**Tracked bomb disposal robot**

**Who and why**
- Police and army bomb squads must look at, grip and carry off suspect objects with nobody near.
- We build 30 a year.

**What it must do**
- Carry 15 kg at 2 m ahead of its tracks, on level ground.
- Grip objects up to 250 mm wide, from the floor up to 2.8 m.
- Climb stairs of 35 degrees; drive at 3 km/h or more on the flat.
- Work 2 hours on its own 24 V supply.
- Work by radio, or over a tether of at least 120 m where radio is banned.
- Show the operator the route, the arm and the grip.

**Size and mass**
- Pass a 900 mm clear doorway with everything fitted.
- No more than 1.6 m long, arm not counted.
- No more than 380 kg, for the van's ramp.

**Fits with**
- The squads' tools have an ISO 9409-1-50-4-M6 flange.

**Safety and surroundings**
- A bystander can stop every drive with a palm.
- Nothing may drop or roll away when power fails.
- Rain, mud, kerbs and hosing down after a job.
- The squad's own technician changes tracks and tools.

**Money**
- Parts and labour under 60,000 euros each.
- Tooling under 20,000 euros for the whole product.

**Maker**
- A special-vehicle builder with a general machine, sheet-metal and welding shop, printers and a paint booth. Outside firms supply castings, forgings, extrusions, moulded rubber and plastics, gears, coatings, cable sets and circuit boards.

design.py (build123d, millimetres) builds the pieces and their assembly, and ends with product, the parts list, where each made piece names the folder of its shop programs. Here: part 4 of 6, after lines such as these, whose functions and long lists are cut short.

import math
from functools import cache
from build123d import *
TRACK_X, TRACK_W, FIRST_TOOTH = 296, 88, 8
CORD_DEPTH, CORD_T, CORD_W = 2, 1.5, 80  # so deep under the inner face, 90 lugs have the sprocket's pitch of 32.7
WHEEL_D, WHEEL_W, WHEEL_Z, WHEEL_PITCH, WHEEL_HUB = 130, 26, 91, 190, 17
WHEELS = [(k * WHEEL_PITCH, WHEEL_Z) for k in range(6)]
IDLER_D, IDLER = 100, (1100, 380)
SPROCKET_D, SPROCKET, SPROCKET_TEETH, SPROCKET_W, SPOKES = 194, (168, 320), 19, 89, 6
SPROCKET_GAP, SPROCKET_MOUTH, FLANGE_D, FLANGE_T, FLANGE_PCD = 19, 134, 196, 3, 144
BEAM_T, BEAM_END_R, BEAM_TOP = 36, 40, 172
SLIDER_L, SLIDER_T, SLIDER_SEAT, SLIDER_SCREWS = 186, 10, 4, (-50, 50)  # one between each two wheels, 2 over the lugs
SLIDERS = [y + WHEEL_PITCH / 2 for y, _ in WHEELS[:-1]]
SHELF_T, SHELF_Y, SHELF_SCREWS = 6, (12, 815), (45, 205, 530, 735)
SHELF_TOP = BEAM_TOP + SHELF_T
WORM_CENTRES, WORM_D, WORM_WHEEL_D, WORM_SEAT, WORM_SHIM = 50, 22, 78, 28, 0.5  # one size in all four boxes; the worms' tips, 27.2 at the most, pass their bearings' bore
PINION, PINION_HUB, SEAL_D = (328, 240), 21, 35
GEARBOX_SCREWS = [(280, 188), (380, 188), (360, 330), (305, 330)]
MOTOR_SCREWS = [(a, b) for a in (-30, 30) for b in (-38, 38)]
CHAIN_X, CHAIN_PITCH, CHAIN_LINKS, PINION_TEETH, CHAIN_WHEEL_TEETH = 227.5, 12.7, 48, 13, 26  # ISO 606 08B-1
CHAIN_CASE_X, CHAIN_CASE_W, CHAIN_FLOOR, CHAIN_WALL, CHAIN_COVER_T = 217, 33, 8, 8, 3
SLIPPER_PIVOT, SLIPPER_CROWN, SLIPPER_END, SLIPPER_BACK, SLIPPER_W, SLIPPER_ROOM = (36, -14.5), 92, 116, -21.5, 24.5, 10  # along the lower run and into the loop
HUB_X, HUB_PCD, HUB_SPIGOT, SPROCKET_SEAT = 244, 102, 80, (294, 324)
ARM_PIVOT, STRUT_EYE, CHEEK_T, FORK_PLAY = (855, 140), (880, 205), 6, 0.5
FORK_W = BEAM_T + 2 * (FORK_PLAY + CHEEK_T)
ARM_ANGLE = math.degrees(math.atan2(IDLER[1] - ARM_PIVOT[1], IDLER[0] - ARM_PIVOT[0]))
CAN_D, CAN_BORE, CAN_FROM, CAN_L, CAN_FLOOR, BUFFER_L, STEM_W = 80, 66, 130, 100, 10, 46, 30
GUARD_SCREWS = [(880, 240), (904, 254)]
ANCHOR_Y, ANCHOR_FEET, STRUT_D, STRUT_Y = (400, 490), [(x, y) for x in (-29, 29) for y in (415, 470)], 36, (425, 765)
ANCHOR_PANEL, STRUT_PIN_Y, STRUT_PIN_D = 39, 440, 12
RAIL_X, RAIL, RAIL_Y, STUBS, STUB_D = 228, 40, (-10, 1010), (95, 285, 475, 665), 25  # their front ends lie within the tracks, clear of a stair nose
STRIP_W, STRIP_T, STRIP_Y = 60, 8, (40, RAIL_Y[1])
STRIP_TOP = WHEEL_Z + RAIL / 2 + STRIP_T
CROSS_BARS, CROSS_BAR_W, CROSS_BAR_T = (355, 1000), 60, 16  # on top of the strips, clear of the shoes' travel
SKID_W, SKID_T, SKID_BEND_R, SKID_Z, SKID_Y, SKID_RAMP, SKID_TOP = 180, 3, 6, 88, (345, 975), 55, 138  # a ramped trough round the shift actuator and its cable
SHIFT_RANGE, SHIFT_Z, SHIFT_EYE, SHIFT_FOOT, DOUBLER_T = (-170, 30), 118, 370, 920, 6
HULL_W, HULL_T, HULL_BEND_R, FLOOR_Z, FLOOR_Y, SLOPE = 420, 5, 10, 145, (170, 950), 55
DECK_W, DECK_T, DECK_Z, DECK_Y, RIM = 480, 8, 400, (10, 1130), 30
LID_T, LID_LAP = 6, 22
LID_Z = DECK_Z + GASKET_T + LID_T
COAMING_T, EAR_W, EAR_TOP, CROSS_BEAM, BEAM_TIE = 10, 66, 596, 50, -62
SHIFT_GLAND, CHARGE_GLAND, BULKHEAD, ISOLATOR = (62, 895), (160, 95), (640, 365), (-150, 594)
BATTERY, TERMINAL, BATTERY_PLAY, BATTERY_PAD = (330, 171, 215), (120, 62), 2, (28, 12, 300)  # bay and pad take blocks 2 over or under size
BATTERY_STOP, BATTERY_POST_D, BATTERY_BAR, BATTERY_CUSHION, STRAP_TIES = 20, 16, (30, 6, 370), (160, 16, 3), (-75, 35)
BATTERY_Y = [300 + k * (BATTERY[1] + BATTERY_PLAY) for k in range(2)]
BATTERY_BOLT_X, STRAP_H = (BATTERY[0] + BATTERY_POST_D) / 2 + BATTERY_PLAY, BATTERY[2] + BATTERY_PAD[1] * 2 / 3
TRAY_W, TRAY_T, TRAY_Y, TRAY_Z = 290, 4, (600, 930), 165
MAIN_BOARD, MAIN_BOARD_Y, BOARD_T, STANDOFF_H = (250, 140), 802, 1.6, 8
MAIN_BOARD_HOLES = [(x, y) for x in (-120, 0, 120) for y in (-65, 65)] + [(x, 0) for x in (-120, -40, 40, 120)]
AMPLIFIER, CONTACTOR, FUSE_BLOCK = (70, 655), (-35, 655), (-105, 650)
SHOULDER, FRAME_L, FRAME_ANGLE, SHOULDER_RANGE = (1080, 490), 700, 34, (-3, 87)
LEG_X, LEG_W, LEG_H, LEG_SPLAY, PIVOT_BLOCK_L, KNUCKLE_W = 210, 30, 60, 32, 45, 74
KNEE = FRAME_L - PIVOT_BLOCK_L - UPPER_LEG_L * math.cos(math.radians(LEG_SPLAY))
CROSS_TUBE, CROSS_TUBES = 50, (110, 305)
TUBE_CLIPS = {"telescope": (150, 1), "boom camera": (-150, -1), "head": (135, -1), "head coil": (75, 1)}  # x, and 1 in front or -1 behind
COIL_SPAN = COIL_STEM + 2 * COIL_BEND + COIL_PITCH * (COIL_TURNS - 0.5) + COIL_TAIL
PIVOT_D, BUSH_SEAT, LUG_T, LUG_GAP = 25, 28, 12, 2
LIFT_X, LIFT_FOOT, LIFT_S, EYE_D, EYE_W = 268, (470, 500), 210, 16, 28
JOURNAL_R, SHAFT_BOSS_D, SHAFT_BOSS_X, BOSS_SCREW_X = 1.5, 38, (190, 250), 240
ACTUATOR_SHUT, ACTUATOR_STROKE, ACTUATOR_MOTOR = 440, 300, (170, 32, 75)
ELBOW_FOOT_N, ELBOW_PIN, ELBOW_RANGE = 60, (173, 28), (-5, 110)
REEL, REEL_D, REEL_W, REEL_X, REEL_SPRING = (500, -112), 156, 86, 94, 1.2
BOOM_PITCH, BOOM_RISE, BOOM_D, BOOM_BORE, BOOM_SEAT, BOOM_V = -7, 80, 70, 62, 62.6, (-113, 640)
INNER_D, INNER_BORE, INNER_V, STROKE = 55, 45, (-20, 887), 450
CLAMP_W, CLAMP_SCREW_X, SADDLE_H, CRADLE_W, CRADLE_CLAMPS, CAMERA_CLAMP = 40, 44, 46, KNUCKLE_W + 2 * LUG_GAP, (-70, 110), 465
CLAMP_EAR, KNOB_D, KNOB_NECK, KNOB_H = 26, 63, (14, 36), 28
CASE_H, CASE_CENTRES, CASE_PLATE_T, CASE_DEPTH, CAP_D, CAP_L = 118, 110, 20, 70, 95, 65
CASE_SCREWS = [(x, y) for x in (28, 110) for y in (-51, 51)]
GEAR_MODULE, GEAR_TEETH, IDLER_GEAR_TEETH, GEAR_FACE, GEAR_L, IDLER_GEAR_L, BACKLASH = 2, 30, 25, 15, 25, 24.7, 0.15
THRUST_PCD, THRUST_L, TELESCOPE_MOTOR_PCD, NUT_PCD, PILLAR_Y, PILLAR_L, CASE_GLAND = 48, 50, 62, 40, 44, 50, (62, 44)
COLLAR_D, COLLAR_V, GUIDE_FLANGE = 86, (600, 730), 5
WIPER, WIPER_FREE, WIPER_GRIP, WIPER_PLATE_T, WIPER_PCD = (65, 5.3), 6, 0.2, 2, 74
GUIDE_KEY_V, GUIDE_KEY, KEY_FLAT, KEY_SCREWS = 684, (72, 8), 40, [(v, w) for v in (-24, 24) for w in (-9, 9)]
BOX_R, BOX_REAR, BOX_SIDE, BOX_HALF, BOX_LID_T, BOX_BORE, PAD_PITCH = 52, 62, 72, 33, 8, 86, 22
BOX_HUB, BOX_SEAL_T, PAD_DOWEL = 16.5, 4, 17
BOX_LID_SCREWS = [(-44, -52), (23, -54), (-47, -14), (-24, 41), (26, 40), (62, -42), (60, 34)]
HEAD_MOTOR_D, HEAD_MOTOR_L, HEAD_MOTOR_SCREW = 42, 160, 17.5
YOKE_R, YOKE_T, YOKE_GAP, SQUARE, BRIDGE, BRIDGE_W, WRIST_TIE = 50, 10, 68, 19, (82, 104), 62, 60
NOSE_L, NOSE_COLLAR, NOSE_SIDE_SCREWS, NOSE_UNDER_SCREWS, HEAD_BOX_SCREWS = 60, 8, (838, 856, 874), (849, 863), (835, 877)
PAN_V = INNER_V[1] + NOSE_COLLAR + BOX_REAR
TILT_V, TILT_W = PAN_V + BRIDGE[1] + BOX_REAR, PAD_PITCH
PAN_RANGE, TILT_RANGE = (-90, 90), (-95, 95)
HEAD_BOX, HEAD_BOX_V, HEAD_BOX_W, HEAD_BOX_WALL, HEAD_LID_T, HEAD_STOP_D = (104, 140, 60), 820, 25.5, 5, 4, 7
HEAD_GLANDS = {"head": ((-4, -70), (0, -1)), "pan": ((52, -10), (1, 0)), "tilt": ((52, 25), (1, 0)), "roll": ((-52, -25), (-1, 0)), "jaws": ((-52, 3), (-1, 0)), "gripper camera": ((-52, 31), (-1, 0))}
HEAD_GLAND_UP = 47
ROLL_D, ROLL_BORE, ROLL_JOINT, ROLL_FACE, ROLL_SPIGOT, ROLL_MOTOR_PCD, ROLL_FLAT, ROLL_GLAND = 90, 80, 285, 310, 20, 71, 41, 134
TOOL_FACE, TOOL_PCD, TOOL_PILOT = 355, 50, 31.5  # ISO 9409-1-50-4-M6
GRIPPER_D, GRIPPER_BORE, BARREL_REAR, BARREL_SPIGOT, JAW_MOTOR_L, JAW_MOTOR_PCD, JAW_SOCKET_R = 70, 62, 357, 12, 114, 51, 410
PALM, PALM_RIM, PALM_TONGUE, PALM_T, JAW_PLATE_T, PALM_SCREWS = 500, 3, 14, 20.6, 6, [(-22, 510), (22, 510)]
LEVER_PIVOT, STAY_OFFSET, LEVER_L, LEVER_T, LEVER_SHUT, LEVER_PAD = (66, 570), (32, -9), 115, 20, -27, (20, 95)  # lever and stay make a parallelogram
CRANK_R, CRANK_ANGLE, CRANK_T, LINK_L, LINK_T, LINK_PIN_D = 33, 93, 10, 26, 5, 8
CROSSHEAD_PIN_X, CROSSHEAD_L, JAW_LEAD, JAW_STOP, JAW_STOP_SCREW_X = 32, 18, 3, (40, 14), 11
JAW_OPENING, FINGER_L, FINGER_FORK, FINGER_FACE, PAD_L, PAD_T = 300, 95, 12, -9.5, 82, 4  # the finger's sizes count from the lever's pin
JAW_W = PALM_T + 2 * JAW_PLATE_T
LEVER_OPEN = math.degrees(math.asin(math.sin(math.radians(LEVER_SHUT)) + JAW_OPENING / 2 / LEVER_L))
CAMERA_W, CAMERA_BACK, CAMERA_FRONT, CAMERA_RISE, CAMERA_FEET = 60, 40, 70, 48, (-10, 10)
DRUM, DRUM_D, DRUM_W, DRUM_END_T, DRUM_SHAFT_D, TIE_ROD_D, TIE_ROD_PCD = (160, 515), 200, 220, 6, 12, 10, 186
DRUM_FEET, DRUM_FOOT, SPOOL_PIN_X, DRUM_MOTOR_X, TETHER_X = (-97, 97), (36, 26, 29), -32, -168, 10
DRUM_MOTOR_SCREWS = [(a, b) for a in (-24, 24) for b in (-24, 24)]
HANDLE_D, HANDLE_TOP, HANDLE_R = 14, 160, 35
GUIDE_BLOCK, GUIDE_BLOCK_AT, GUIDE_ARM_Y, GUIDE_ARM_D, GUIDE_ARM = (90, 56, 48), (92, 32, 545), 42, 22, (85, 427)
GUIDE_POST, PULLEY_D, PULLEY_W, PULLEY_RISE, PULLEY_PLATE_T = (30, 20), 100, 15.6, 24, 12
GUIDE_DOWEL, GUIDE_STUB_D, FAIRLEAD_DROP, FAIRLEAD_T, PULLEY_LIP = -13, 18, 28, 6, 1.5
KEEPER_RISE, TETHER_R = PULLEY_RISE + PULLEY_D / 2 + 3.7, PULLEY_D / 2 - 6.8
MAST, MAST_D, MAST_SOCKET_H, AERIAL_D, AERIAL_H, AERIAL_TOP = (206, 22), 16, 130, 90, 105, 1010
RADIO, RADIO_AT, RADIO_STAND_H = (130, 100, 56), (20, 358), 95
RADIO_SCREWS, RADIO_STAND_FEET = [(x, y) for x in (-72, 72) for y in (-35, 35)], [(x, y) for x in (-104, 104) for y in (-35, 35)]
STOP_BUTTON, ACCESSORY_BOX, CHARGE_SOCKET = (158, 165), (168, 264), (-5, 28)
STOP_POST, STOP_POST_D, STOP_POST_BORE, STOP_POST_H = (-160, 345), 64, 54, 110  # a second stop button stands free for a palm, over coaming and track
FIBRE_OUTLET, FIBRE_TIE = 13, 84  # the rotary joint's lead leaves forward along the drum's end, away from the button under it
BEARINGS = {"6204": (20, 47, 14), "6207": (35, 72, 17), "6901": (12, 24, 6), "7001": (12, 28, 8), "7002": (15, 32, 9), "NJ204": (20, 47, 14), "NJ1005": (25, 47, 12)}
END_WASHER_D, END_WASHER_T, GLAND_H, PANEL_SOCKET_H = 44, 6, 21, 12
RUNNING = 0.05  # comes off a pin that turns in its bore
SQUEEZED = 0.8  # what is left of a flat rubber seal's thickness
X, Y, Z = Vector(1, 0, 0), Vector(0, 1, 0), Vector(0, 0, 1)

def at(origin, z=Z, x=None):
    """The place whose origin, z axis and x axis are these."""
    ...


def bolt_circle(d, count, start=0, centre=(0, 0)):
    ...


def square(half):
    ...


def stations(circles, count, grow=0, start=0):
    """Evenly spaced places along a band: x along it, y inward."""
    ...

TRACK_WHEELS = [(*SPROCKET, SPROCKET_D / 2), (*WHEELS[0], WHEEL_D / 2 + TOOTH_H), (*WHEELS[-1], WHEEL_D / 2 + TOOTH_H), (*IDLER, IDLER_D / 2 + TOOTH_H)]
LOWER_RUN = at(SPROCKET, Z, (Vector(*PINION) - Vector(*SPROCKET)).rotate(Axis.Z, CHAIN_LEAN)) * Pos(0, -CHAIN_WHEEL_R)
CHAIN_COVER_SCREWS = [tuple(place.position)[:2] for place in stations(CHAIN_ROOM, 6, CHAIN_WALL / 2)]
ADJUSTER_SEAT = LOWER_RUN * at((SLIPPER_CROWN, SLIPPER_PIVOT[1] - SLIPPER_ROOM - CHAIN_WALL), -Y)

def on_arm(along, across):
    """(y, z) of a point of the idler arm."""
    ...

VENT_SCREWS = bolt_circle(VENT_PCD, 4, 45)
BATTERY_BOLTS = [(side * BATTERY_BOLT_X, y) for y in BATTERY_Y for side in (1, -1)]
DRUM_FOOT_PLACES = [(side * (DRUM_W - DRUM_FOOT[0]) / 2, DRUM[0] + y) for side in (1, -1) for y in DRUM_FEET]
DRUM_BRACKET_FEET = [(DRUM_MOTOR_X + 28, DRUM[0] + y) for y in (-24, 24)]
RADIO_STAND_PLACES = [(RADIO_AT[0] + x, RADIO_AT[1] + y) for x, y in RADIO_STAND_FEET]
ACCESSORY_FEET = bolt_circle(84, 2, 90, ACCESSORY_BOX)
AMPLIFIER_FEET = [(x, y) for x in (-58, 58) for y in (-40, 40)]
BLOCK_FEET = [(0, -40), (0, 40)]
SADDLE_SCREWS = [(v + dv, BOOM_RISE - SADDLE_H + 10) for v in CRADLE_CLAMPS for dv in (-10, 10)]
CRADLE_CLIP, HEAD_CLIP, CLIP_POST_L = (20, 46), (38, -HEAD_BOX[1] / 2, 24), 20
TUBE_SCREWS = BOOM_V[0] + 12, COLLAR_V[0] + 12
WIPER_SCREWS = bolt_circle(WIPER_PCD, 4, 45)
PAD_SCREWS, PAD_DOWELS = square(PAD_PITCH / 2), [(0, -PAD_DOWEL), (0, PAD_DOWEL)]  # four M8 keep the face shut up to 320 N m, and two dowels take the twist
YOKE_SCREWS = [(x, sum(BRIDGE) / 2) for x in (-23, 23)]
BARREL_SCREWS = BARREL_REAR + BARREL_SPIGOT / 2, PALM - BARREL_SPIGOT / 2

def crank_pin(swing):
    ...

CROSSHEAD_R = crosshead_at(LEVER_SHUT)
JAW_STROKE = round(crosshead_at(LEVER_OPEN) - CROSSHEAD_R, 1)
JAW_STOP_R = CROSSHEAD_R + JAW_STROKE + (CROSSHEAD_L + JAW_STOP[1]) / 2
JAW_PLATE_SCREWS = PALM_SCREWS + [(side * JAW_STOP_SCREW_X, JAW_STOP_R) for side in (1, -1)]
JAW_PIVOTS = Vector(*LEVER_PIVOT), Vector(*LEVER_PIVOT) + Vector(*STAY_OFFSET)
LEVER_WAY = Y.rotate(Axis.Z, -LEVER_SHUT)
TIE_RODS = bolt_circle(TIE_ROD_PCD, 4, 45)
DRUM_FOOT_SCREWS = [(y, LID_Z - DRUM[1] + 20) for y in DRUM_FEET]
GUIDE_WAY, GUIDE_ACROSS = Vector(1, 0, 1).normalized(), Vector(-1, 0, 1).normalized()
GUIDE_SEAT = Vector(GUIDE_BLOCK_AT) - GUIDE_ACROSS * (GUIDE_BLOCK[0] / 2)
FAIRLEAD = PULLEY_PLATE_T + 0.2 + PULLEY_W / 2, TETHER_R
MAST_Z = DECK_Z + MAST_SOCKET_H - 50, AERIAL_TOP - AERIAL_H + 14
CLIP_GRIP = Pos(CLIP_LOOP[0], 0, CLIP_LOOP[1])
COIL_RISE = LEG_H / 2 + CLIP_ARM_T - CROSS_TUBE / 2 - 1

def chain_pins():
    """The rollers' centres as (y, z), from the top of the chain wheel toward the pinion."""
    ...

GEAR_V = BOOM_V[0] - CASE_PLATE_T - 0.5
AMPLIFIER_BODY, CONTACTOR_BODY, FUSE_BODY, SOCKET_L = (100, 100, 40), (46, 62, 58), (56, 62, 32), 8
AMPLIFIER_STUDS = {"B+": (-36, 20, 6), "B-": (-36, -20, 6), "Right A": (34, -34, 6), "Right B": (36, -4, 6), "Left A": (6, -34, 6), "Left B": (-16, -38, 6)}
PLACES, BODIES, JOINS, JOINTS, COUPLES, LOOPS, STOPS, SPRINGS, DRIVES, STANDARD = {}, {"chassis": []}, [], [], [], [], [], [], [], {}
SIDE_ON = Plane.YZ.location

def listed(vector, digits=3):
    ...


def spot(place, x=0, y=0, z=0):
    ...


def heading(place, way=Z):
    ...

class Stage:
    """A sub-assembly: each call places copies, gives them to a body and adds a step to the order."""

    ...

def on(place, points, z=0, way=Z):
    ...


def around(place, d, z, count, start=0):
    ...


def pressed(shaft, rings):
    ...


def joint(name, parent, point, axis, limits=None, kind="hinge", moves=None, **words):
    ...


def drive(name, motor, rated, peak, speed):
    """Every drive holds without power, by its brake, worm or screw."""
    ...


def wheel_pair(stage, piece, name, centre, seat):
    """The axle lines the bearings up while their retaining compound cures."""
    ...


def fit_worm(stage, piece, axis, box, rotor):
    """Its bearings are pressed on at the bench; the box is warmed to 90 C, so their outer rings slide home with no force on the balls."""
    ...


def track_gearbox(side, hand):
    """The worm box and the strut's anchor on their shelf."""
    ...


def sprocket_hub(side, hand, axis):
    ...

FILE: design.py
def idler_arm(side, hand):
    arm, middle = Stage(f"{hand} idler arm", "chassis"), Pos(side * TRACK_X, 0, 0) * SIDE_ON
    along = Y.rotate(Axis.X, ARM_ANGLE)
    base = at((side * TRACK_X, *on_arm(CAN_FROM, 0)), along, X.cross(along))
    can = arm.put("Spring can", base)
    for face in (1, -1):  # MIG fillets
        arm.put("Idler cheek", middle * Pos(0, 0, face * (FORK_W - CHEEK_T) / 2), -along, weld=can)
    arm.put("Idler buffer", base * Pos(0, 0, CAN_FLOOR))
    plunger = Stage(f"{hand} idler stem", "chassis")
    stem = plunger.put("Idler stem", at((side * TRACK_X, *IDLER), X, along))
    plunger.put("Can cap", base * Pos(0, 0, CAN_L), -along)
    floor = base * Pos(0, 0, CAN_FLOOR + BUFFER_L + END_WASHER_T)
    plunger.put("Idler piston", floor, -along)
    plunger.end_washer(floor * at((0, 0, 0), -Z), length=30)
    arm.fit(plunger, along)
    arm.screw("Button", 6, 16, around(base, CAN_D, CAN_L - 10, 4))
    inboard = FORK_W / 2
    arm.put("Idler guard", middle * Pos(0, 0, -inboard - 3 if side > 0 else inboard), -X * side, 5)
    arm.screw("Button", 5, 8, on(middle, GUARD_SCREWS, -side * (inboard + 3), -Z * side))
    return arm, wheel_pair(arm, "Idler wheel", f"{hand} idler", (side * TRACK_X, *IDLER), stem)


def toward(centre, point):
    return Vector(0, point.X - centre[0], point.Y - centre[1]).normalized()


# A corner of each hexagon points where a chain roller lies in the pinion, and where a roller and a track lug lie in line on the sprocket's shaft.
PINION_CORNER = toward(PINION, chain_pins()[16])
SPROCKET_CORNER = min((toward(SPROCKET, chain_pins()[0]).rotate(Axis.X, k * 360 / CHAIN_WHEEL_TEETH) for k in range(CHAIN_WHEEL_TEETH)),
                      key=lambda way: abs(math.remainder(way.get_angle(toward(SPROCKET, stations(TRACK_WHEELS, 1, CORD_DEPTH, FIRST_TOOTH)[0].position)), 360 / SPROCKET_TEETH)))


def track_frame(side, hand):
    frame, out, middle = Stage(f"{hand} track frame", "chassis"), X * side, Pos(side * TRACK_X, 0, 0) * SIDE_ON
    track, pinion = f"{hand} track", f"{hand} pinion"
    joint(track, "chassis", (side * TRACK_X, *SPROCKET), -X)
    beam = frame.put("Track beam", middle)
    underside = Pos(side * TRACK_X, 0, WHEEL_Z - BEAM_END_R)
    frame.unit(-Z, *[("Track slider", underside * Pos(0, y) * SIDE_ON) for y in SLIDERS], travel=20)
    frame.screw("Button", 5, 16, on(underside, [(0, y + dy) for y in SLIDERS for dy in SLIDER_SCREWS], -SLIDER_SEAT, -Z))
    wheels = {f"{hand} wheel {k + 1}": wheel_pair(frame, "Road wheel", f"{hand} wheel {k + 1}", (side * TRACK_X, *centre), beam) for k, centre in enumerate(WHEELS)}
    gearbox, pinion_axis, worm_axis = track_gearbox(side, hand)
    frame.fit(gearbox, Z)
    frame.screw("Sunk", 8, 20, [Pos(side * TRACK_X, y, SHELF_TOP) for y in SHELF_SCREWS])
    face = worm_axis * Pos(0, 0, BOX_REAR)
    motor = frame.unit(Y, ("Track motor", face), ("Track motor shaft", face, f"{hand} rotor"))
    for across in (1, -1):
        frame.screw("Cap", 6, 20, on(face, [point for point in MOTOR_SCREWS if point[0] * across > 0], 10), aside=heading(face, X) * across * 150)
    drive(track, motor, 55, 165, 600)  # high range: 2.2 N m at 3000 rpm through 30:1; the low range gives 150 N m at 215 degrees a second

    axis = at((side * HUB_X, *SPROCKET), out, SPROCKET_CORNER)
    frame.fit(sprocket_hub(side, hand, axis), -out, 150)
    frame.screw("Cap", 8, 30, [at((side * (CHAIN_CASE_X + CHAIN_CASE_W - CHAIN_FLOOR), *point), -out) for point in GEARBOX_SCREWS])
    chain_wheel = frame.put("Chain wheel", axis * Pos(0, 0, CHAIN_X - HUB_X), -out, body=track)
    frame.end_washer(axis * at((0, 0, CHAIN_X - HUB_X - 3.6), -Z), track)
    chain_pinion = frame.put("Chain pinion", pinion_axis * Pos(0, 0, CHAIN_X - TRACK_X), -out, body=pinion)
    retainer = pinion_axis * at((0, 0, CHAIN_X - TRACK_X - 3.6), -Z)
    frame.put("Washer M6", retainer, travel=10, body=pinion)
    frame.screw("Button", 6, 12, [retainer * Pos(0, 0, 2)], pinion)
    chain = frame.put("Chain", Pos(side * CHAIN_X, 0, 0) * SIDE_ON, {"in_place": "opened"})
    COUPLES.append({"follows": pinion, "drive": track, "between": [chain_pinion, chain_wheel], "belt": chain})
    run = Pos(side * (CHAIN_CASE_X + (CHAIN_CASE_W - CHAIN_FLOOR) / 2), 0, 0) * SIDE_ON
    pivot = spot(run * LOWER_RUN, *SLIPPER_PIVOT)
    frame.put("Dowel 6x32", at((side * (CHAIN_CASE_X + CHAIN_CASE_W), pivot.Y, pivot.Z), -out), press=f"{hand.title()} chain case-1")
    frame.put("Chain slipper", run * LOWER_RUN, -out)
    frame.screw("Set", 8, 40, [run * LOWER_RUN * at((SLIPPER_CROWN, SLIPPER_BACK - 40), -Y)])
    frame.put("Thin nut M8", run * ADJUSTER_SEAT, travel=35)
    frame.put("Chain cover", Pos(CHAIN_CASE_X - CHAIN_COVER_T if side > 0 else -CHAIN_CASE_X, 0, 0) * SIDE_ON, -out)
    frame.screw("Button", 4, 10, [at((side * (CHAIN_CASE_X - CHAIN_COVER_T), *point), -out) for point in CHAIN_COVER_SCREWS])
    centre = axis * Pos(0, 0, TRACK_X - HUB_X)
    sprocket = frame.put("Sprocket", centre, body=track)
    frame.end_washer(axis * Pos(0, 0, SPROCKET_SEAT[1] - HUB_X), track)

    strut, line = Stage(f"{hand} strut", "chassis"), at((side * TRACK_X, 0, STRUT_EYE[1]), Y, X)
    strut.put("Eye bolt", line * Pos(0, 0, STRUT_EYE[0]))
    strut.put("Lock nut M16", line * Pos(0, 0, STRUT_Y[1] + 55), -Y)
    strut.put("Strut nut", line * Pos(0, 0, STRUT_Y[1]), -Y)
    strut.put("Strut tube", line * Pos(0, 0, STRUT_Y[0]), -Y)
    frame.fit(strut, Y)
    frame.pin("Strut pin", "E-clip 8", at((side * (TRACK_X + ANCHOR_PANEL), STRUT_PIN_Y, STRUT_EYE[1]), out), 2 * ANCHOR_PANEL, sunk=True)
    arm, wheels[f"{hand} idler"] = idler_arm(side, hand)
    frame.fit(arm, Z, 200)
    for point in (ARM_PIVOT, STRUT_EYE):
        frame.pin("Clevis pin", "E-clip 12", at((side * (TRACK_X + FORK_W / 2), *point), out, Z), FORK_W)

    corded = Stage(f"{hand} corded track", frame.body)
    belt = corded.put("Track", middle, {"in_place": "poured"}, overmould=corded.put("Track cord", middle))
    frame.fit(corded, {"in_place": "wound"})  # levered on from the side with the strut wound back
    COUPLES.extend({"follows": name, "drive": track, "between": [wheel, sprocket], "belt": belt} for name, wheel in wheels.items())
    frame.put("Sprocket flange", centre * Pos(0, 0, SPROCKET_W / 2), body=track)
    frame.screw("Button", 5, 10, on(centre, bolt_circle(FLANGE_PCD, SPOKES, 30), SPROCKET_W / 2 + FLANGE_T), track)
    return frame


def rail_frame():
    """MIG-welded in a jig."""
    frame = Stage("rail frame", "chassis")
    skid = frame.put("Skid plate", Pos())
    sides = [frame.put("Skid side", Pos(side * (SKID_W - SKID_T) / 2, 0, 0) * SIDE_ON, X * side, weld=skid) for side in (1, -1)]
    bars = [frame.put("Cross bar", Pos(0, y, STRIP_TOP + CROSS_BAR_T / 2) * SIDE_ON, Z, weld=sides) for y in CROSS_BARS]
    for side in (1, -1):
        strip = frame.put("Rail strip", at((side * (RAIL_X + RAIL / 2 - STRIP_W / 2), sum(STRIP_Y) / 2, STRIP_TOP - STRIP_T / 2), Y, X), -Z, weld=bars)
        rail = frame.put("Rail", at((side * RAIL_X, 0, WHEEL_Z), Y, X), -Z, weld=strip)
        for y in STUBS:
            frame.put("Rail stub", at((side * (RAIL_X - RAIL / 2), y, WHEEL_Z), X * side), weld=rail)
    for k, side in enumerate((1, -1)):
        for y, way in zip(RAIL_Y, (-Y, Y)):
            frame.put("Tube plug", at((side * RAIL_X, y, WHEEL_Z), way), press=f"Rail-{k + 1}")
    return frame


def hull_tub():
    """TIG-welded watertight along every seam, then fitted with its batteries on the bench."""
    hull = Stage("hull tub", "hull")
    belly = hull.put("Hull belly", Pos())
    hull.put("Floor doubler", Pos(0, SHIFT_FOOT, FLOOR_Z + HULL_T), travel=300, weld=belly)
    for y, side in zip(BATTERY_Y, (-1, 1)):
        hull.put("Battery stop", Pos(0, y + side * ((BATTERY[1] + BATTERY_STOP) / 2 + BATTERY_PLAY), FLOOR_Z + HULL_T + BATTERY_STOP / 2) * SIDE_ON, Z, 300, weld=belly)
    sides = [hull.put("Hull side", Pos(side * (HULL_W - HULL_T) / 2, 0, 0) * SIDE_ON, X * side, weld=belly) for side in (1, -1)]
    rim = hull.put("Rear rim", Pos(0, DECK_Y[0] + RIM / 2, DECK_Z - DECK_T - RIM / 2) * SIDE_ON, Z, weld=[*sides, belly])
    deck = hull.put("Deck", Pos(0, 0, DECK_Z), weld=[*sides, rim, belly])
    coaming = hull.put("Coaming", Pos((DECK_W - COAMING_T) / 2, 0, 0) * SIDE_ON, Z, weld=deck)
    beam = hull.put("Cross beam", Pos(0, *LIFT_FOOT) * SIDE_ON, Z, weld=coaming)
    hull.put("Coaming", Pos((COAMING_T - DECK_W) / 2, 0, 0) * SIDE_ON, -X, weld=[deck, beam])
    for side, face in square(1):
        hull.put("Shoulder lug", Pos(side * LEG_X + face * (LEG_W / 2 + LUG_GAP + LUG_T / 2), *SHOULDER) * SIDE_ON, Z, weld=deck)
    hull.put("Guide post", Pos(GUIDE_SEAT.X, GUIDE_SEAT.Y, DECK_Z), weld=deck)
    hull.put("Mast socket", Pos(*MAST, DECK_Z), weld=deck)
    hull.put("Tie mount", Pos(BEAM_TIE, *LIFT_FOOT) * Pos(0, 0, CROSS_BEAM / 2), travel=10, glue=beam)
    for name, y, turn in (("front", BATTERY_Y[1], 180), ("rear", BATTERY_Y[0], 0)):
        floor, pack = Pos(0, y, FLOOR_Z + HULL_T), Stage(f"{name} battery", "hull")
        bar = pack.put("Battery bar", floor * Pos(0, 0, STRAP_H + BATTERY_BAR[1] / 2) * SIDE_ON)
        for side in (1, -1):
            pack.put("Battery post", floor * Pos(side * BATTERY_BOLT_X, 0), -Z, weld=bar)
        for x in STRAP_TIES * (name == "rear"):
            pack.put("Tie mount", floor * Pos(x, 0, STRAP_H + BATTERY_BAR[1]), travel=10, glue=bar)
        pack.put("Battery pad", floor * Pos(0, 0, STRAP_H - BATTERY_PAD[1] / 2), -Z, 230, glue=bar)
        battery = pack.put("Battery", floor * Rot(0, 0, turn), -Z, 240)  # the strap never passes over the terminals
        ends = [at((side * BATTERY[0] / 2, 0, BATTERY[2] / 2), X * side, Z) for side in (1, -1)]
        flanks = [at((0, side * BATTERY[1] / 2, BATTERY_STOP / 2), Y * side, X) for side in ((1,) if turn else (1, -1))]
        for seat in ends + flanks:
            pack.put("Battery cushion", floor * seat * Pos(0, 0, BATTERY_CUSHION[2] / 2), Y if seat in ends else None, 100, glue=battery)
        if name == "front":
            for seat in (at((-30, -66, BATTERY[2])), at((28, BATTERY[1] / 2, 140), Y)):
                pack.put("Tie mount", floor * seat, travel=10, glue=battery)
        hull.fit(pack, {"path": [[0, 0, 2], [0, BATTERY_Y[0] - y, 0], [0, 0, 300]]} if turn else Z, 300)
    hull.sealed_screws(8, 20, on(Pos(), BATTERY_BOLTS, FLOOR_Z, -Z))
    return hull


def fit_vent(stage, place):
    stage.unit(heading(place), ("Vent", place), ("Vent filter", place), travel=40)
    stage.screw("Button", 4, 8, on(place, VENT_SCREWS, 3))


def mount_board(stage, piece, floor, holes):
    stage.unit(heading(floor), *[("Standoff", place) for place in on(floor, holes)], travel=70)
    stage.put(piece, floor * Pos(0, 0, STANDOFF_H))
    stage.screw("Button", 3, 6, on(floor, holes, STANDOFF_H + BOARD_T))


TRAY_TOP = Pos(0, 0, TRAY_Z + TRAY_T)


def equipment_tray():
    tray = Stage("equipment tray", "hull")
    tray.put("Equipment tray", Pos(0, 0, TRAY_Z))
    for piece, centre, feet in (("Traction amplifier", AMPLIFIER, AMPLIFIER_FEET), ("Contactor", CONTACTOR, BLOCK_FEET), ("Fuse block", FUSE_BLOCK, BLOCK_FEET)):
        tray.put(piece, TRAY_TOP * Pos(*centre))
        tray.screw("Button", 4, 8, on(TRAY_TOP * Pos(*centre), feet, 3))
    tray.unit(Z, *[("Track fuse", TRAY_TOP * Pos(*AMPLIFIER) * Pos(*AMPLIFIER_STUDS[f"{hand} A"][:2], AMPLIFIER_BODY[2])) for hand in ("Right", "Left")], travel=30)
    mount_board(tray, "Main board", TRAY_TOP * Pos(0, MAIN_BOARD_Y), MAIN_BOARD_HOLES)
    return tray


def mount_camera(stage, foot, look):
    """The yoke stands on foot, and its side screws clamp the camera as it is aimed."""
    stage.put("Camera yoke", foot, travel=30)
    stage.screw("Button", 5, 10, on(foot, [(x, 0) for x in CAMERA_FEET], 3))
    eye = at(spot(foot, z=CAMERA_RISE), look, -X)
    stage.unit(heading(foot), ("Camera", eye), ("Camera window", eye * Pos(0, 0, CAMERA_FRONT - 19)), travel=60)
    stage.screw("Cap", 6, 12, around(eye, CAMERA_W + 6, 0, 2))


DRUM_AXIS = Pos(0, *DRUM) * SIDE_ON
TETHER_WAY = Y.rotate(Axis.X, 55)


def tether_drum():
    drum, ends, rings = Stage("tether drum", "hull"), {}, []
    for side in (-1, 1):
        ends[side] = Stage(f"{'right' if side > 0 else 'left'} drum end", "hull")
        end = ends[side].put("Drum end", DRUM_AXIS * Pos(0, 0, side * (DRUM_W + DRUM_END_T) / 2))
        rings.append(ends[side].bearing("6901", DRUM_AXIS * at((0, 0, side * DRUM_W / 2), Z * side), end, "drum"))
    spool = Stage("spool", "drum")
    shaft = spool.put("Drum shaft", DRUM_AXIS, press=rings)
    body = spool.put("Spool", DRUM_AXIS, travel=240)
    spool.put("Spring pin", DRUM_AXIS * at((-14, 0, SPOOL_PIN_X), X), press=shaft)
    spool.put("Tether", DRUM_AXIS, {"in_place": "wound"}, linked=body)
    outside = DRUM_W / 2 + DRUM_END_T
    drum.fit(ends[-1], -X)
    drum.unit(X, *[("Tie rod", place) for place in on(DRUM_AXIS, TIE_RODS)])
    drum.screw("Button", 5, 16, on(DRUM_AXIS, TIE_RODS, -outside, -Z))
    drum.fit(spool, X, 330)
    shell = drum.put("Drum shell", at(DRUM_AXIS.position, X, TETHER_WAY), travel=240)
    drum.put("Tether eye", at(Vector(TETHER_X, *DRUM) + TETHER_WAY * (DRUM_D / 2), TETHER_WAY), travel=20, glue=shell)
    drum.fit(ends[1], X)
    drum.screw("Button", 5, 16, on(DRUM_AXIS, TIE_RODS, outside))
    _, rotor = drum.unit(X, ("Rotary joint", DRUM_AXIS * Pos(0, 0, outside)), ("Rotary joint rotor", DRUM_AXIS * Pos(0, 0, outside - 10), "drum"))
    JOINS.append([rotor, shaft, "glue"])  # retaining compound
    drum.screw("Button", 4, 8, on(DRUM_AXIS, bolt_circle(44, 2), outside + 3))
    drum.put("Tie mount", DRUM_AXIS * Pos(FIBRE_TIE, 0, outside) * Rot(0, 0, 90), travel=10, glue=end)
    drum.put("Drum handle", Pos(0, *DRUM))
    drum.screw("Button", 5, 20, [DRUM_AXIS * at((0, up, side * (outside + HANDLE_D)), Z * side) for side in (1, -1) for up in (50, 80)])
    joint("drum", "hull", DRUM_AXIS.position, X)
    return drum


def rear_lid():
    lid, top = Stage("rear lid", "hull"), Pos(0, 0, LID_Z)
    lid.put("Stop post", top * Pos(*STOP_POST), weld=lid.put("Rear lid", top))
    for seat in (top * Pos(*STOP_BUTTON), top * Pos(*STOP_POST, STOP_POST_H)):
        lid.put("Button seal", seat)
        lid.put("Stop button", seat * Pos(0, 0, SQUEEZED))
        lid.put("Stop contacts", seat * Pos(0, 0, -LID_T), -Z, 120)
    lid.put("Gland 8", top * Pos(*CHARGE_GLAND))
    fit_vent(lid, top * Pos(*RADIO_AT))
    lid.unit(Z, *[("Drum foot", at((x, y, LID_Z), Z, X * x)) for x, y in DRUM_FOOT_PLACES])
    lid.screw("Cap", 6, 35, on(top, DRUM_FOOT_PLACES, DRUM_FOOT[2]))
    lid.fit(tether_drum(), Z)
    for side in (1, -1):
        lid.screw("Button", 6, 14, on(DRUM_AXIS, DRUM_FOOT_SCREWS, side * (DRUM_W / 2 + DRUM_END_T), Z * side))
    winder, face = Stage("drum drive", "hull"), DRUM_AXIS * Pos(0, 0, DRUM_MOTOR_X)
    winder.put("Drum motor bracket", Pos(DRUM_MOTOR_X, DRUM[0], LID_Z))
    drive("drum", winder.unit(-X, ("Drum motor", face), ("Drum motor sleeve", face * Pos(0, 0, -39.8), "drum")), 0.7, 0.7, 1920)
    winder.screw("Button", 5, 10, on(face, DRUM_MOTOR_SCREWS, 4))
    lid.fit(winder, -X)
    lid.screw("Button", 6, 10, on(top, DRUM_BRACKET_FEET, 4))
    radio, stand = Stage("radio", "hull"), top * Pos(*RADIO_AT)
    radio.put("Radio stand", stand)
    radio.put("Radio", stand * Pos(0, 0, RADIO_STAND_H))
    radio.screw("Button", 5, 14, on(stand, RADIO_SCREWS, RADIO_STAND_H + 3))
    radio.unit(-Z, *[("Lock nut M5", place) for place in on(stand, RADIO_SCREWS, RADIO_STAND_H - 3, -Z)], travel=120)
    lid.fit(radio, Z)
    lid.screw("Button", 5, 10, on(top, RADIO_STAND_PLACES, 3))
    lid.put("Accessory box", top * Pos(*ACCESSORY_BOX))
    lid.screw("Button", 5, 10, on(top, ACCESSORY_FEET, 3))
    return lid


def guide_arm():
    arm, line = Stage("guide arm", "hull"), at((GUIDE_BLOCK_AT[0], GUIDE_ARM_Y, GUIDE_BLOCK_AT[2]), GUIDE_WAY, GUIDE_ACROSS)
    tube = arm.put("Guide arm", line)
    tip = Pos(spot(line, z=GUIDE_ARM[1])) * SIDE_ON
    plate, foot = arm.put("Pulley plate", tip, weld=tube), Pos(spot(tip, y=-FAIRLEAD_DROP))  # TIG
    fairlead = arm.put("Fairlead plate", foot, X, weld=plate)
    for side in (1, -1):
        arm.put("Tether eye", foot * at((FAIRLEAD[0], side * FAIRLEAD[1], -FAIRLEAD_T), -Z), travel=20, glue=fairlead)
    sleeve = arm.put("Guide sleeve", line, -GUIDE_WAY, glue=tube)
    arm.put("Guide block", at(GUIDE_BLOCK_AT, Y, GUIDE_ACROSS), -GUIDE_WAY, glue=sleeve)  # both with retaining compound
    axle = tip * Pos(0, PULLEY_RISE, PULLEY_PLATE_T)
    arm.put("Guide pulley", axle * Pos(0, 0, 0.2), body="guide pulley")
    arm.put("Shoulder screw 10x16", axle)
    arm.put("Dowel 6x32", tip * Pos(0, KEEPER_RISE), press=plate)
    joint("guide pulley", "hull", axle.position, X)
    return arm


AERIAL_BASE = Pos(*MAST, AERIAL_TOP - AERIAL_H)


def aerial_mast():
    mast = Stage("aerial mast", "hull")
    tube = mast.put("Mast", Pos(*MAST, MAST_Z[0]))
    mast.put("Aerial base", AERIAL_BASE, glue=tube)
    mast.put("Aerial", AERIAL_BASE * Pos(0, 0, 20))
    mast.screw("Button", 4, 10, on(AERIAL_BASE, bolt_circle(50, 2), 23))
    mast.put("Aerial housing", AERIAL_BASE)
    mast.screw("Button", 4, 10, around(AERIAL_BASE, AERIAL_D, 13, 3, 90 + 60))
    return mast


ALONG = (-Y).rotate(Axis.X, -FRAME_ANGLE)
FRONT = ALONG.cross(X)
FORE, UP = Y.rotate(Axis.X, BOOM_PITCH), Z.rotate(Axis.X, BOOM_PITCH)


def on_frame(x, s, n=0):
    return Vector(x, *SHOULDER) + ALONG * s + FRONT * n


def on_boom(x, v, w=0):
    return on_frame(x, FRAME_L) + FORE * v + UP * (BOOM_RISE + w)


def tube_clip_seat(name):
    x, side = TUBE_CLIPS[name]
    return at(on_frame(x, CROSS_TUBES[0], side * (CROSS_TUBE / 2 + 1)), FRONT * side, X * -side)


def lift_frame():
    """MIG-welded in a jig; the bushes and the shaft go in after painting."""
    frame = Stage("lift frame", "frame")
    legs, tubes, blocks = [], [], {}
    for side in (1, -1):
        legs.append(frame.put("Lower leg", at(on_frame(side * LEG_X, 0), ALONG, X * side), X * side, weld=tubes))
        blocks[side * LEG_X] = frame.put("Foot block", at(on_frame(side * LEG_X, 0), X, ALONG), -ALONG, weld=legs[-1]), LEG_W
        tubes = tubes or [frame.put("Cross tube", at(on_frame(0, s), X, FRONT), -X, weld=legs) for s in CROSS_TUBES]
    uppers = [frame.put("Upper leg", at(on_frame(side * LEG_X, KNEE), ALONG, X * side) * Rot(0, -LEG_SPLAY, 0), FRONT, weld=leg) for side, leg in zip((1, -1), legs)]
    blocks[0] = frame.put("Knuckle", at(on_frame(0, FRAME_L), X, -ALONG), ALONG, weld=uppers), KNUCKLE_W
    for side in (1, -1):
        frame.put("Actuator lug", at(on_frame(side * (FORK_W / 2 - 5), CROSS_TUBES[0], ELBOW_FOOT_N), X, -ALONG), FRONT, weld=tubes[0])
    for side, leg in zip((1, -1), legs):
        frame.put("Shaft boss", at(on_frame(0, LIFT_S), X * side, FRONT), weld=leg)
    for side, upper in zip((1, -1), uppers):
        frame.put("Clip arm", at(on_frame(0, CROSS_TUBES[0] + COIL_SPAN, side * LEG_H / 2), FRONT * side, X * side), weld=upper)
    bracket = frame.put("Reel bracket", at(on_frame(REEL_X, 0), -X, ALONG), -FRONT, weld=tubes[1])
    axle = at(on_frame(REEL_X, *REEL), X)
    frame.put("Reel axle", axle, weld=bracket)
    for x, (block, width) in blocks.items():
        for side in (1, -1):
            frame.put("Pivot bush", at(on_frame(x + side * width / 2, 0 if x else FRAME_L), X * side), travel=20, press=block)
    frame.put("Actuator shaft", at(on_frame(0, LIFT_S), X), travel=560)
    frame.screw("Set", 8, 8, [at(on_frame(side * BOSS_SCREW_X, LIFT_S, (PIVOT_D - RUNNING) / 2 + 8), FRONT) for side in (1, -1)])
    clips = {}
    for name in TUBE_CLIPS:
        frame.put("Rivet nut", tube_clip_seat(name) * Pos(0, 0, -1), travel=20, crimp=tubes[0])
        clips[name] = frame.clip(tube_clip_seat(name), 16)
    for name, coil in (("telescope", "Coiled lead"), ("boom camera", "Coiled camera lead")):
        frame.coil(coil, tube_clip_seat(name), [clips[name], frame.clip(tube_clip_seat(name) * Pos(0, COIL_SPAN, COIL_RISE), 8)])
    wound = Stage("wire reel", "reel")
    reel = wound.put("Wire reel", axle * Pos(0, 0, 4))
    for z in (8, 6 + REEL_W / 2):
        wound.put("Accessory wire", axle * Pos(0, 0, z), {"in_place": "wound"}, linked=reel)
    frame.fit(wound, X)
    washer = frame.put("Wave washer", axle * Pos(0, 0, 4 + REEL_W))
    frame.put("Wheel cap", axle * Pos(0, 0, 4 + REEL_W + REEL_SPRING))
    frame.screw("Button", 10, 16, [axle * Pos(0, 0, 6.5 + REEL_W + REEL_SPRING)])
    joint("reel", "frame", axle.position, X, holds_by=[washer, reel])
    return frame


def fit_actuator(stage, name, piece, foot, tip, across, parent, child, swing, way):
    line = (tip - foot).normalized()
    parts = stage.unit(way, (piece, at(foot, line, across), f"{name} case"), ("Actuator rod", at(tip, line, across), f"{name} rod"), travel=60)
    out = (tip - foot).length - ACTUATOR_SHUT
    joint(f"{name} case", parent, foot, X, swing)
    joint(f"{name} rod", f"{name} case", tip, line, (round(-out, 2), round(ACTUATOR_STROKE - out, 2)), "slide")
    LOOPS.append({"between": [f"{name} rod", child], "at": listed(tip), "axis": listed(X)})
    return parts


def boom_cradle():
    cradle = Stage("cradle", "boom")
    cheeks = {side: at(on_frame(side * (CRADLE_W + LUG_T) / 2, FRAME_L), X, FORE) for side in (1, -1)}
    cradle.put("Cradle cheek", cheeks[1])
    for v in CRADLE_CLAMPS:
        cradle.put("Cradle saddle", BOOM * Pos(0, 0, v), -X)
    cradle.put("Cradle cheek", cheeks[-1], -X)
    for side, cheek in cheeks.items():
        cradle.screw("Button", 8, 25, on(cheek, SADDLE_SCREWS, side * LUG_T / 2, Z * side))
    return cradle


BOOM = at(on_boom(0, 0), FORE, -X)  # z is v, y is w
CASE = at(on_boom(0, BOOM_V[0]), -FORE, X)

def telescope():
    stage, slider, screw = Stage("telescope", "boom"), "inner boom", "lead screw"
    tail = BOOM * Pos(0, 0, INNER_V[0])
    stage.put("Inner boom", BOOM, body=slider)
    stage.put("Nut carrier", tail, -FORE, body=slider)
    stage.screw("Sunk", 5, 12, around(BOOM, INNER_D, 6, 4, 45), slider)
    stage.put("Rear guide", tail * Pos(0, 0, -25), -FORE, body=slider)
    screw_place = at(BOOM.position, FORE, X)
    nut, lead_screw = stage.unit(-FORE, ("Lead nut", tail * Pos(0, 0, -25), slider), ("Lead screw", screw_place, screw), travel=520)
    stage.screw("Cap", 5, 20, on(tail, bolt_circle(NUT_PCD, 4), -35, -Z), slider)
    thrust, butt = Stage("thrust housing", "boom"), BOOM * Pos(0, 0, BOOM_V[0])
    housing = thrust.put("Thrust housing", butt)
    rings, width = [thrust.bearing("7002", butt, housing, screw, -FORE)], BEARINGS["7002"][2]
    thrust.put("Thrust spacer", butt * Pos(0, 0, width), body=screw)
    pressed(lead_screw, rings + [thrust.bearing("7002", butt * Pos(0, 0, THRUST_L - width), housing, screw)])
    stage.fit(thrust, -FORE, 150)
    stage.put("Outer boom", BOOM, travel=1020)
    stage.screw("Button", 6, 12, around(BOOM, BOOM_D, TUBE_SCREWS[0], 4))
    stage.put("Front guide", BOOM * Pos(0, 0, BOOM_V[1]), travel=290)
    stage.put("Boom collar", BOOM, travel=310)
    stage.screw("Button", 5, 12, around(BOOM, COLLAR_D, TUBE_SCREWS[1], 6))
    stage.put("Boom wiper", BOOM * Pos(0, 0, COLLAR_V[1] - WIPER[1]), travel=180)
    stage.put("Wiper plate", BOOM * Pos(0, 0, COLLAR_V[1]), travel=180)
    stage.screw("Button", 4, 10, on(BOOM, WIPER_SCREWS, COLLAR_V[1] + WIPER_PLATE_T))
    for side in (1, -1):
        key = BOOM * at((side * KEY_FLAT, 0, GUIDE_KEY_V), X * side, Z)
        stage.put("Guide key", key)
        stage.screw("Button", 4, 10, on(key, KEY_SCREWS, 4))

    plate, motor_axis = Stage("end case plate", "boom"), CASE * Pos(CASE_CENTRES, 0)
    meshed = motor_axis * Rot(0, 0, 180 / GEAR_TEETH)
    plate.put("End case plate", CASE)
    motor = plate.unit(FORE, ("Telescope motor", motor_axis), ("Telescope motor shaft", meshed, "telescope motor"))
    plate.screw("Cap", 6, 30, on(motor_axis, bolt_circle(TELESCOPE_MOTOR_PCD, 4, 45), CASE_PLATE_T))
    plate.put("Gland 5", CASE * at(CASE_GLAND, -Z))
    stage.fit(plate, -FORE, 260)
    stage.screw("Cap", 6, 30, on(CASE, bolt_circle(THRUST_PCD, 4, 45), CASE_PLATE_T))
    seat = Pos(0, 0, CASE_PLATE_T + 0.5)
    stage.put("Gear spacer", CASE, body=screw)
    stage.key(lead_screw, screw_place, 15, 5, 20, GEAR_V - GEAR_L / 2, screw)
    screw_gear = stage.put("Telescope gear", CASE * seat, body=screw)
    stage.put("Lock nut M12", CASE * seat * Pos(0, 0, GEAR_L), body=screw)
    stage.key(motor[1], meshed * seat, 15, 5, 20, GEAR_L / 2, "telescope motor")
    motor_gear = stage.put("Telescope gear", meshed * seat, body="telescope motor")
    stage.put("Washer M6", meshed * seat * Pos(0, 0, GEAR_L), body="telescope motor")
    stage.screw("Cap", 6, 12, [meshed * seat * Pos(0, 0, GEAR_L + 2)], "telescope motor")
    stud = CASE * Pos(CASE_CENTRES / 2, 0, CASE_PLATE_T)
    idler = stage.put("Idler gear", stud * Pos(0, 0, 0.15), body="idler gear")
    stage.put("Shoulder screw 12x25", stud)
    pillars = [(0, side * PILLAR_Y) for side in (1, -1)]
    stage.unit(-FORE, *[("Pillar", place) for place in on(CASE, pillars, CASE_PLATE_T)])
    sensor, bridge = Stage("telescope encoder", "boom"), CASE * Pos(0, 0, CASE_PLATE_T + PILLAR_L)
    sensor.put("Encoder bridge", bridge)
    sensor.unit(-FORE, ("Encoder", bridge * Pos(0, 0, 3)), ("Encoder hub", bridge * Pos(0, 0, 3), screw))
    sensor.screw("Button", 3, 6, on(bridge, bolt_circle(30, 2), 0, -Z))
    stage.fit(sensor, -FORE)
    stage.screw("Button", 5, 10, on(bridge, pillars, 3))
    cover, rim = Stage("end case cover", "boom"), CASE * Pos(0, 0, CASE_PLATE_T)
    shell = cover.put("End case cover", rim)
    for place in on(rim, CASE_SCREWS, 0, -Z):
        cover.put("Insert M4", place, press=shell)
    stage.fit(cover, -FORE, 120)
    stage.screw("Cap", 4, 30, on(CASE, CASE_SCREWS, 0, -Z))

    joint("telescope", "boom", BOOM.position, FORE, (0, STROKE), "slide", slider)
    for name, place in ((screw, CASE), ("idler gear", stud), ("telescope motor", motor_axis)):
        joint(name, "boom", place.position, FORE)
    COUPLES.extend([{"follows": screw, "drive": "telescope", "ratio": -360 / 4, "between": [lead_screw, nut], "unit": True},
                    {"follows": "idler gear", "drive": screw, "ratio": -GEAR_TEETH / IDLER_GEAR_TEETH, "between": [idler, screw_gear]},
                    {"follows": "telescope motor", "drive": "idler gear", "ratio": -IDLER_GEAR_TEETH / GEAR_TEETH, "between": [motor_gear, idler]}])
    drive("telescope", motor, 2400, 2900, 22)  # 4.6 N m at 330 rpm on a lead of 4, at 33%; keys and guides drag with 1.8 kN when the loaded head is panned
    return stage


def worm_box(name, place, fixed, turning):
    """The drive of the pan or the tilt joint."""
    stage, rotor = Stage(f"{name} box", fixed), f"{name} worm"
    worm_axis = place * at((WORM_CENTRES, 0, 0), -Y, X)
    box = stage.put("Worm box", place)
    worm = fit_worm(stage, "Head worm", worm_axis, box, rotor)
    shoulder = BOX_HUB + BEARINGS["NJ1005"][2]
    rings = [stage.bearing("NJ1005", place * Pos(0, 0, -shoulder), box, turning)]
    lid = Stage(f"{name} box lid", fixed)
    cover = lid.put("Worm box lid", place)
    rings.append(lid.bearing("NJ1005", place * at((0, 0, shoulder), -Z), cover, turning))
    core = Stage(f"{name} shaft", turning)
    shaft = core.put("Output shaft", place, press=rings)
    core.key(shaft, place, 25, 8, 32, 0)
    wheel = stage.put("Head worm wheel", place, body=turning)  # without its shaft, the wheel has room to roll into mesh
    stage.fit(core, heading(place))
    stage.fit(lid, heading(place))
    stage.screw("Sunk", 4, 16, on(place, BOX_LID_SCREWS, BOX_HALF))
    for side, seat in ((-1, box), (1, cover)):
        stage.put("Output seal", place * at((0, 0, side * (BOX_HALF - BOX_SEAL_T)), Z * side), travel=20, press=seat)
    stage.put("Worm shim", worm_axis * Pos(0, 0, WORM_SEAT + BEARINGS["7001"][2]))
    joint(rotor, fixed, worm_axis.position, heading(worm_axis))
    COUPLES.append({"follows": rotor, "drive": name, "ratio": 40, "between": [worm, wheel], "unit": True})
    return stage


def head_motor_face(place):
    return place * at((WORM_CENTRES, -BOX_REAR, 0), -Y, X)


def fit_head_motor(stage, name, place, fixed):
    face = head_motor_face(place)
    motor = stage.unit({"path": [listed(heading(face) * 48), listed(heading(face, X) * 150)]}, ("Head motor", face, fixed), ("Head motor shaft", face, f"{name} worm"))
    stage.screw("Cap", 4, 12, on(face, square(HEAD_MOTOR_SCREW), 5), fixed)
    drive(name, motor, 180, 205, 5)  # 10 N m at 35 rpm through 40:1, at 45%; the peak is its bridge's 2.9 A; a jolt of 2 g with 15 kg puts 110 MPa on tooth roots that bear 128


def bridge_of(place):
    return place * at((0, BRIDGE[0], 0), Y, X)


def fit_dowels(stage, pad, seat):
    """The pad's z runs into the piece that keeps them."""
    for place in on(pad, PAD_DOWELS, 12, -Z):
        stage.put("Dowel 8x20", place, travel=20, press=seat)


def fit_bridge(stage, place, carried):
    fit_dowels(stage, bridge_of(place) * Pos(0, 0, BRIDGE[1] - BRIDGE[0]) * Rot(0, 0, 90), carried)
    stage.put("Yoke bridge", bridge_of(place), -FORE, 30)
    stage.screw("Cap", 8, 25, on(bridge_of(place), PAD_SCREWS, 9, -Z))


def fit_yoke(stage, place, carried):
    """Two cheeks on the output shaft's squares take the next link's bridge between them."""
    for side in (1, -1):
        cheek = place * at((0, 0, side * YOKE_GAP / 2), Z * side, X * side)
        stage.put("Yoke cheek", cheek, travel=20, body=carried.body)
        stage.end_washer(cheek * Pos(0, 0, YOKE_T), carried.body)
        if side > 0:
            stage.fit(carried, FORE)
        stage.screw("Button", 8, 25, on(cheek, YOKE_SCREWS, YOKE_T), carried.body)


PAN, TILT = at(on_boom(0, PAN_V), UP, X), at(on_boom(0, TILT_V, TILT_W), -X, UP)
TOOL, JAWS = at(TILT.position, FORE, -X), at(TILT.position, UP, X)
HEAD_FLOOR = at(on_boom(0, HEAD_BOX_V, HEAD_BOX_W), UP, X)


def gripper():
    stage, face = Stage("jaws", "gripper"), TOOL * Pos(0, 0, PALM - BARREL_SPIGOT)
    stage.put("Palm", TOOL)
    motor = stage.unit(-FORE, ("Jaw motor", face), ("Jaw screw", face, "jaw screw"), travel=120)
    stage.screw("Cap", 4, 12, on(face, bolt_circle(JAW_MOTOR_PCD, 4), -4, -Z))
    crosshead = stage.put("Crosshead", JAWS * Pos(0, CROSSHEAD_R), FORE, body="crosshead")
    stage.put("Jaw plate", JAWS * Pos(0, 0, -(PALM_T + JAW_PLATE_T) / 2), -UP)
    stop = stage.put("Jaw stop", JAWS * Pos(0, JAW_STOP_R))
    stage.screw("Button", 6, 14, on(JAWS, JAW_PLATE_SCREWS, -JAW_W / 2, -Z))
    joint("jaws", "gripper", spot(TOOL, z=CROSSHEAD_R), FORE, (0, JAW_STROKE), "slide", "crosshead")
    joint("jaw screw", "gripper", face.position, FORE)
    halves, ends = {"right": JAWS, "left": JAWS * Rot(0, 180, 0)}, (Vector(CROSSHEAD_PIN_X, CROSSHEAD_R), crank_pin(LEVER_SHUT))
    for hand, half in halves.items():
        padded, place = Stage(f"{hand} lever", f"{hand} lever"), half * at(JAW_PIVOTS[0], Z, LEVER_WAY)
        lever = padded.put("Finger lever", place)
        padded.put("Lever pad", place * at((sum(LEVER_PAD) / 2, 10 + PAD_T / 2), Y, X), glue=lever)
        stage.fit(padded, UP)
        stage.put("Finger stay", half * at(JAW_PIVOTS[1], Z, LEVER_WAY), UP, body=f"{hand} stay")
        for side in (1, -1):
            stage.put("Finger link", half * at(ends[0] + Z * (side * (PALM_T + CRANK_T) / 4), Z, ends[1] - ends[0]), heading(half, Vector(1, -0.6).normalized()), body=f"{hand} link")
        for point, seat, body in zip(ends, (crosshead, lever), ("crosshead", padded.body)):
            stage.put("Dowel 8x20", at(spot(half, *point) - UP * 10, UP), body=body, press=seat)
    stage.put("Jaw plate", JAWS * Pos(0, 0, (PALM_T + JAW_PLATE_T) / 2))
    stage.screw("Button", 6, 14, on(JAWS, JAW_PLATE_SCREWS, JAW_W / 2))
    tips, swing = [pivot + LEVER_WAY * LEVER_L for pivot in JAW_PIVOTS], math.ceil(LEVER_OPEN - LEVER_SHUT)
    for hand, half in halves.items():
        padded, place, axis = Stage(f"{hand} finger", f"{hand} finger"), half * Pos(tips[0]), heading(half, -Z)
        padded.put("Finger pad", place * at((FINGER_FACE - PAD_T / 2, FINGER_L - PAD_L / 2), -X, Y), glue=padded.put("Finger", place))
        stage.fit(padded, FORE)
        for points, body in ((JAW_PIVOTS, "gripper"), (tips, padded.body)):
            for point in points:
                stage.pin("Finger pin", "E-clip 8", at(spot(half, *point) + UP * (JAW_W / 2), UP, -FORE), JAW_W, body)
        for name, pivot in zip(("lever", "stay"), JAW_PIVOTS):
            joint(f"{hand} {name}", "gripper", spot(half, *pivot), axis, (0, swing))
        joint(padded.body, f"{hand} lever", place.position, -axis, (0, swing))
        joint(f"{hand} link", "crosshead", spot(half, *ends[0]), axis, (-11, 25))
        LOOPS.extend({"between": [f"{hand} {a}", f"{hand} {b}"], "at": listed(spot(half, *point)), "axis": listed(UP, 6)} for a, b, point in (("link", "lever", ends[1]), ("stay", "finger", tips[1])))
    stage.put("Gripper barrel", TOOL, -FORE, 150)
    stage.screw("Button", 5, 12, around(TOOL, GRIPPER_D, BARREL_SCREWS[1], 4, 45))
    stage.put("Jaw socket", TOOL * at((0, -GRIPPER_D / 2, JAW_SOCKET_R), -Y), travel=10)
    COUPLES.append({"follows": "jaw screw", "drive": "jaws", "ratio": -360 / JAW_LEAD, "between": [motor[1], crosshead]})
    STOPS.append({"joint": "jaws", "at": JAW_STROKE, "between": [crosshead, stop]})
    drive("jaws", motor, 4200, 4900, 3)  # 5.5 N m on a lead of 3, at 37%; each pad presses with 510 N or more, and they open 300 in 16 seconds
    return stage


def wrist():
    stage, core, face = Stage("wrist", "wrist"), Stage("roll drive", "wrist"), TOOL * Pos(0, 0, ROLL_JOINT - ROLL_SPIGOT)
    head = core.put("Roll head", TOOL)
    shaft = Stage("roll spindle and bearing", "wrist")
    spindle = shaft.put("Roll spindle", TOOL, body="gripper")
    shaft.unit(-FORE, ("Slip ring", TOOL * Pos(0, 0, ROLL_FACE)), ("Slip ring rotor", TOOL * Pos(0, 0, ROLL_FACE + 1), "gripper"))
    shaft.screw("Set", 4, 5, [TOOL * at((-25 / 2 - 5, 0, ROLL_FACE + 31), -X)], "gripper")
    pressed(spindle, [shaft.bearing("NJ204", TOOL * Pos(0, 0, ROLL_FACE - BEARINGS["NJ204"][2]), head, "gripper", -FORE)])
    core.fit(shaft, FORE)  # the head is warmed to 70 C, so the outer ring slides home with no force on the rollers
    core.screw("Button", 4, 10, on(TOOL, bolt_circle(74, 2), ROLL_FACE + 3))
    pressed(spindle, [core.bearing("NJ204", face * Pos(0, 0, 6), head, "gripper", -FORE)])  # by both rings at once, with the tool flange on the anvil
    core.put("Circlip 20", face * Pos(0, 0, 4.75), -FORE, 10, body="gripper", snap=spindle)
    drive("roll", core.unit(-FORE, ("Roll motor", face), ("Roll motor shaft", face, "gripper")), 40, 46, 48)
    core.screw("Cap", 4, 12, on(face, bolt_circle(ROLL_MOTOR_PCD, 4), -6, -Z))
    fit_bridge(stage, TILT, stage.put("Roll barrel", TOOL))
    stage.put("Gland 6", TOOL * at((ROLL_D / 2, 0, ROLL_GLAND), X))
    stage.fit(core, FORE, 180)
    stage.screw("Button", 6, 14, around(TOOL, ROLL_D, ROLL_JOINT - ROLL_SPIGOT / 2, 4, 45))
    stage.put("Flange dowel", TOOL * Pos(0, TOOL_PCD / 2, TOOL_FACE - 9), body="gripper", press=spindle)
    stage.put("Tool adapter", TOOL, body="gripper")
    stage.screw("Button", 6, 25, on(TOOL, bolt_circle(TOOL_PCD, 4, 45), BARREL_REAR + BARREL_SPIGOT), "gripper")
    stage.fit(gripper(), FORE)
    stage.screw("Button", 5, 12, around(TOOL, GRIPPER_D, BARREL_SCREWS[0], 4, 20), "gripper")
    mount_camera(stage, JAWS * Pos(0, ROLL_FACE - 9, ROLL_FLAT), FORE)
    return stage


def head():
    joint("pan", "inner boom", PAN.position, UP, PAN_RANGE, moves="pan yoke")
    joint("tilt", "pan yoke", TILT.position, X, TILT_RANGE, moves="wrist")
    joint("roll", "wrist", spot(TOOL, z=ROLL_FACE), FORE, moves="gripper")
    pan, tilt = worm_box("pan", PAN, "inner boom", "pan yoke"), worm_box("tilt", TILT, "pan yoke", "wrist")
    nose = BOOM * Pos(0, 0, INNER_V[1])
    fit_dowels(pan, nose * Pos(0, 0, NOSE_COLLAR), "Worm box-1")
    pan.put("Boom nose", nose, -FORE, 170)
    pan.screw("Cap", 8, 80, on(nose, PAD_SCREWS, -NOSE_L, -Z))
    fit_head_motor(pan, "pan", PAN, "inner boom")
    fit_bridge(tilt, PAN, "Worm box-2")
    fit_yoke(tilt, TILT, wrist())
    tilt.put("Tie mount", TILT * Pos(0, WRIST_TIE, YOKE_GAP / 2 + YOKE_T), travel=10, body="wrist", glue="Yoke cheek-1")
    fit_yoke(pan, PAN, tilt)
    fit_head_motor(pan, "tilt", TILT, "pan yoke")
    return pan


def head_gland(name):
    point, face = HEAD_GLANDS[name]
    return HEAD_FLOOR * at((*point, HEAD_GLAND_UP), Vector(*face))


CRADLE_CLIP_SEAT = at(on_boom(-CRADLE_W / 2 - LUG_T, CRADLE_CLIP[0], CRADLE_CLIP[1] - BOOM_RISE), -X, -UP)
HEAD_CLIP_SEAT = HEAD_FLOOR * at(HEAD_CLIP, -Y, -X) * Pos(0, 0, CLIP_POST_L)  # the lead hangs behind the pan motor
HEAD_COIL_GRIPS = HEAD_CLIP_SEAT * CLIP_GRIP, tube_clip_seat("head coil") * CLIP_GRIP


def close_clamp(stage, place, saddle, by_hand=False):
    cap, seats = stage.put("Clamp cap", place, heading(place, Y), 50), [place * at((side * CLAMP_SCREW_X, CLAMP_EAR, 0), Y) for side in (1, -1)]
    stage.screw("Cap", 8, 40, seats[by_hand:], aside=X * 500)
    if by_hand:
        stage.put("Clamp knob", seats[0], travel=45)
    JOINS.extend([half, "Outer boom-1", "clamp"] for half in (cap, saddle))
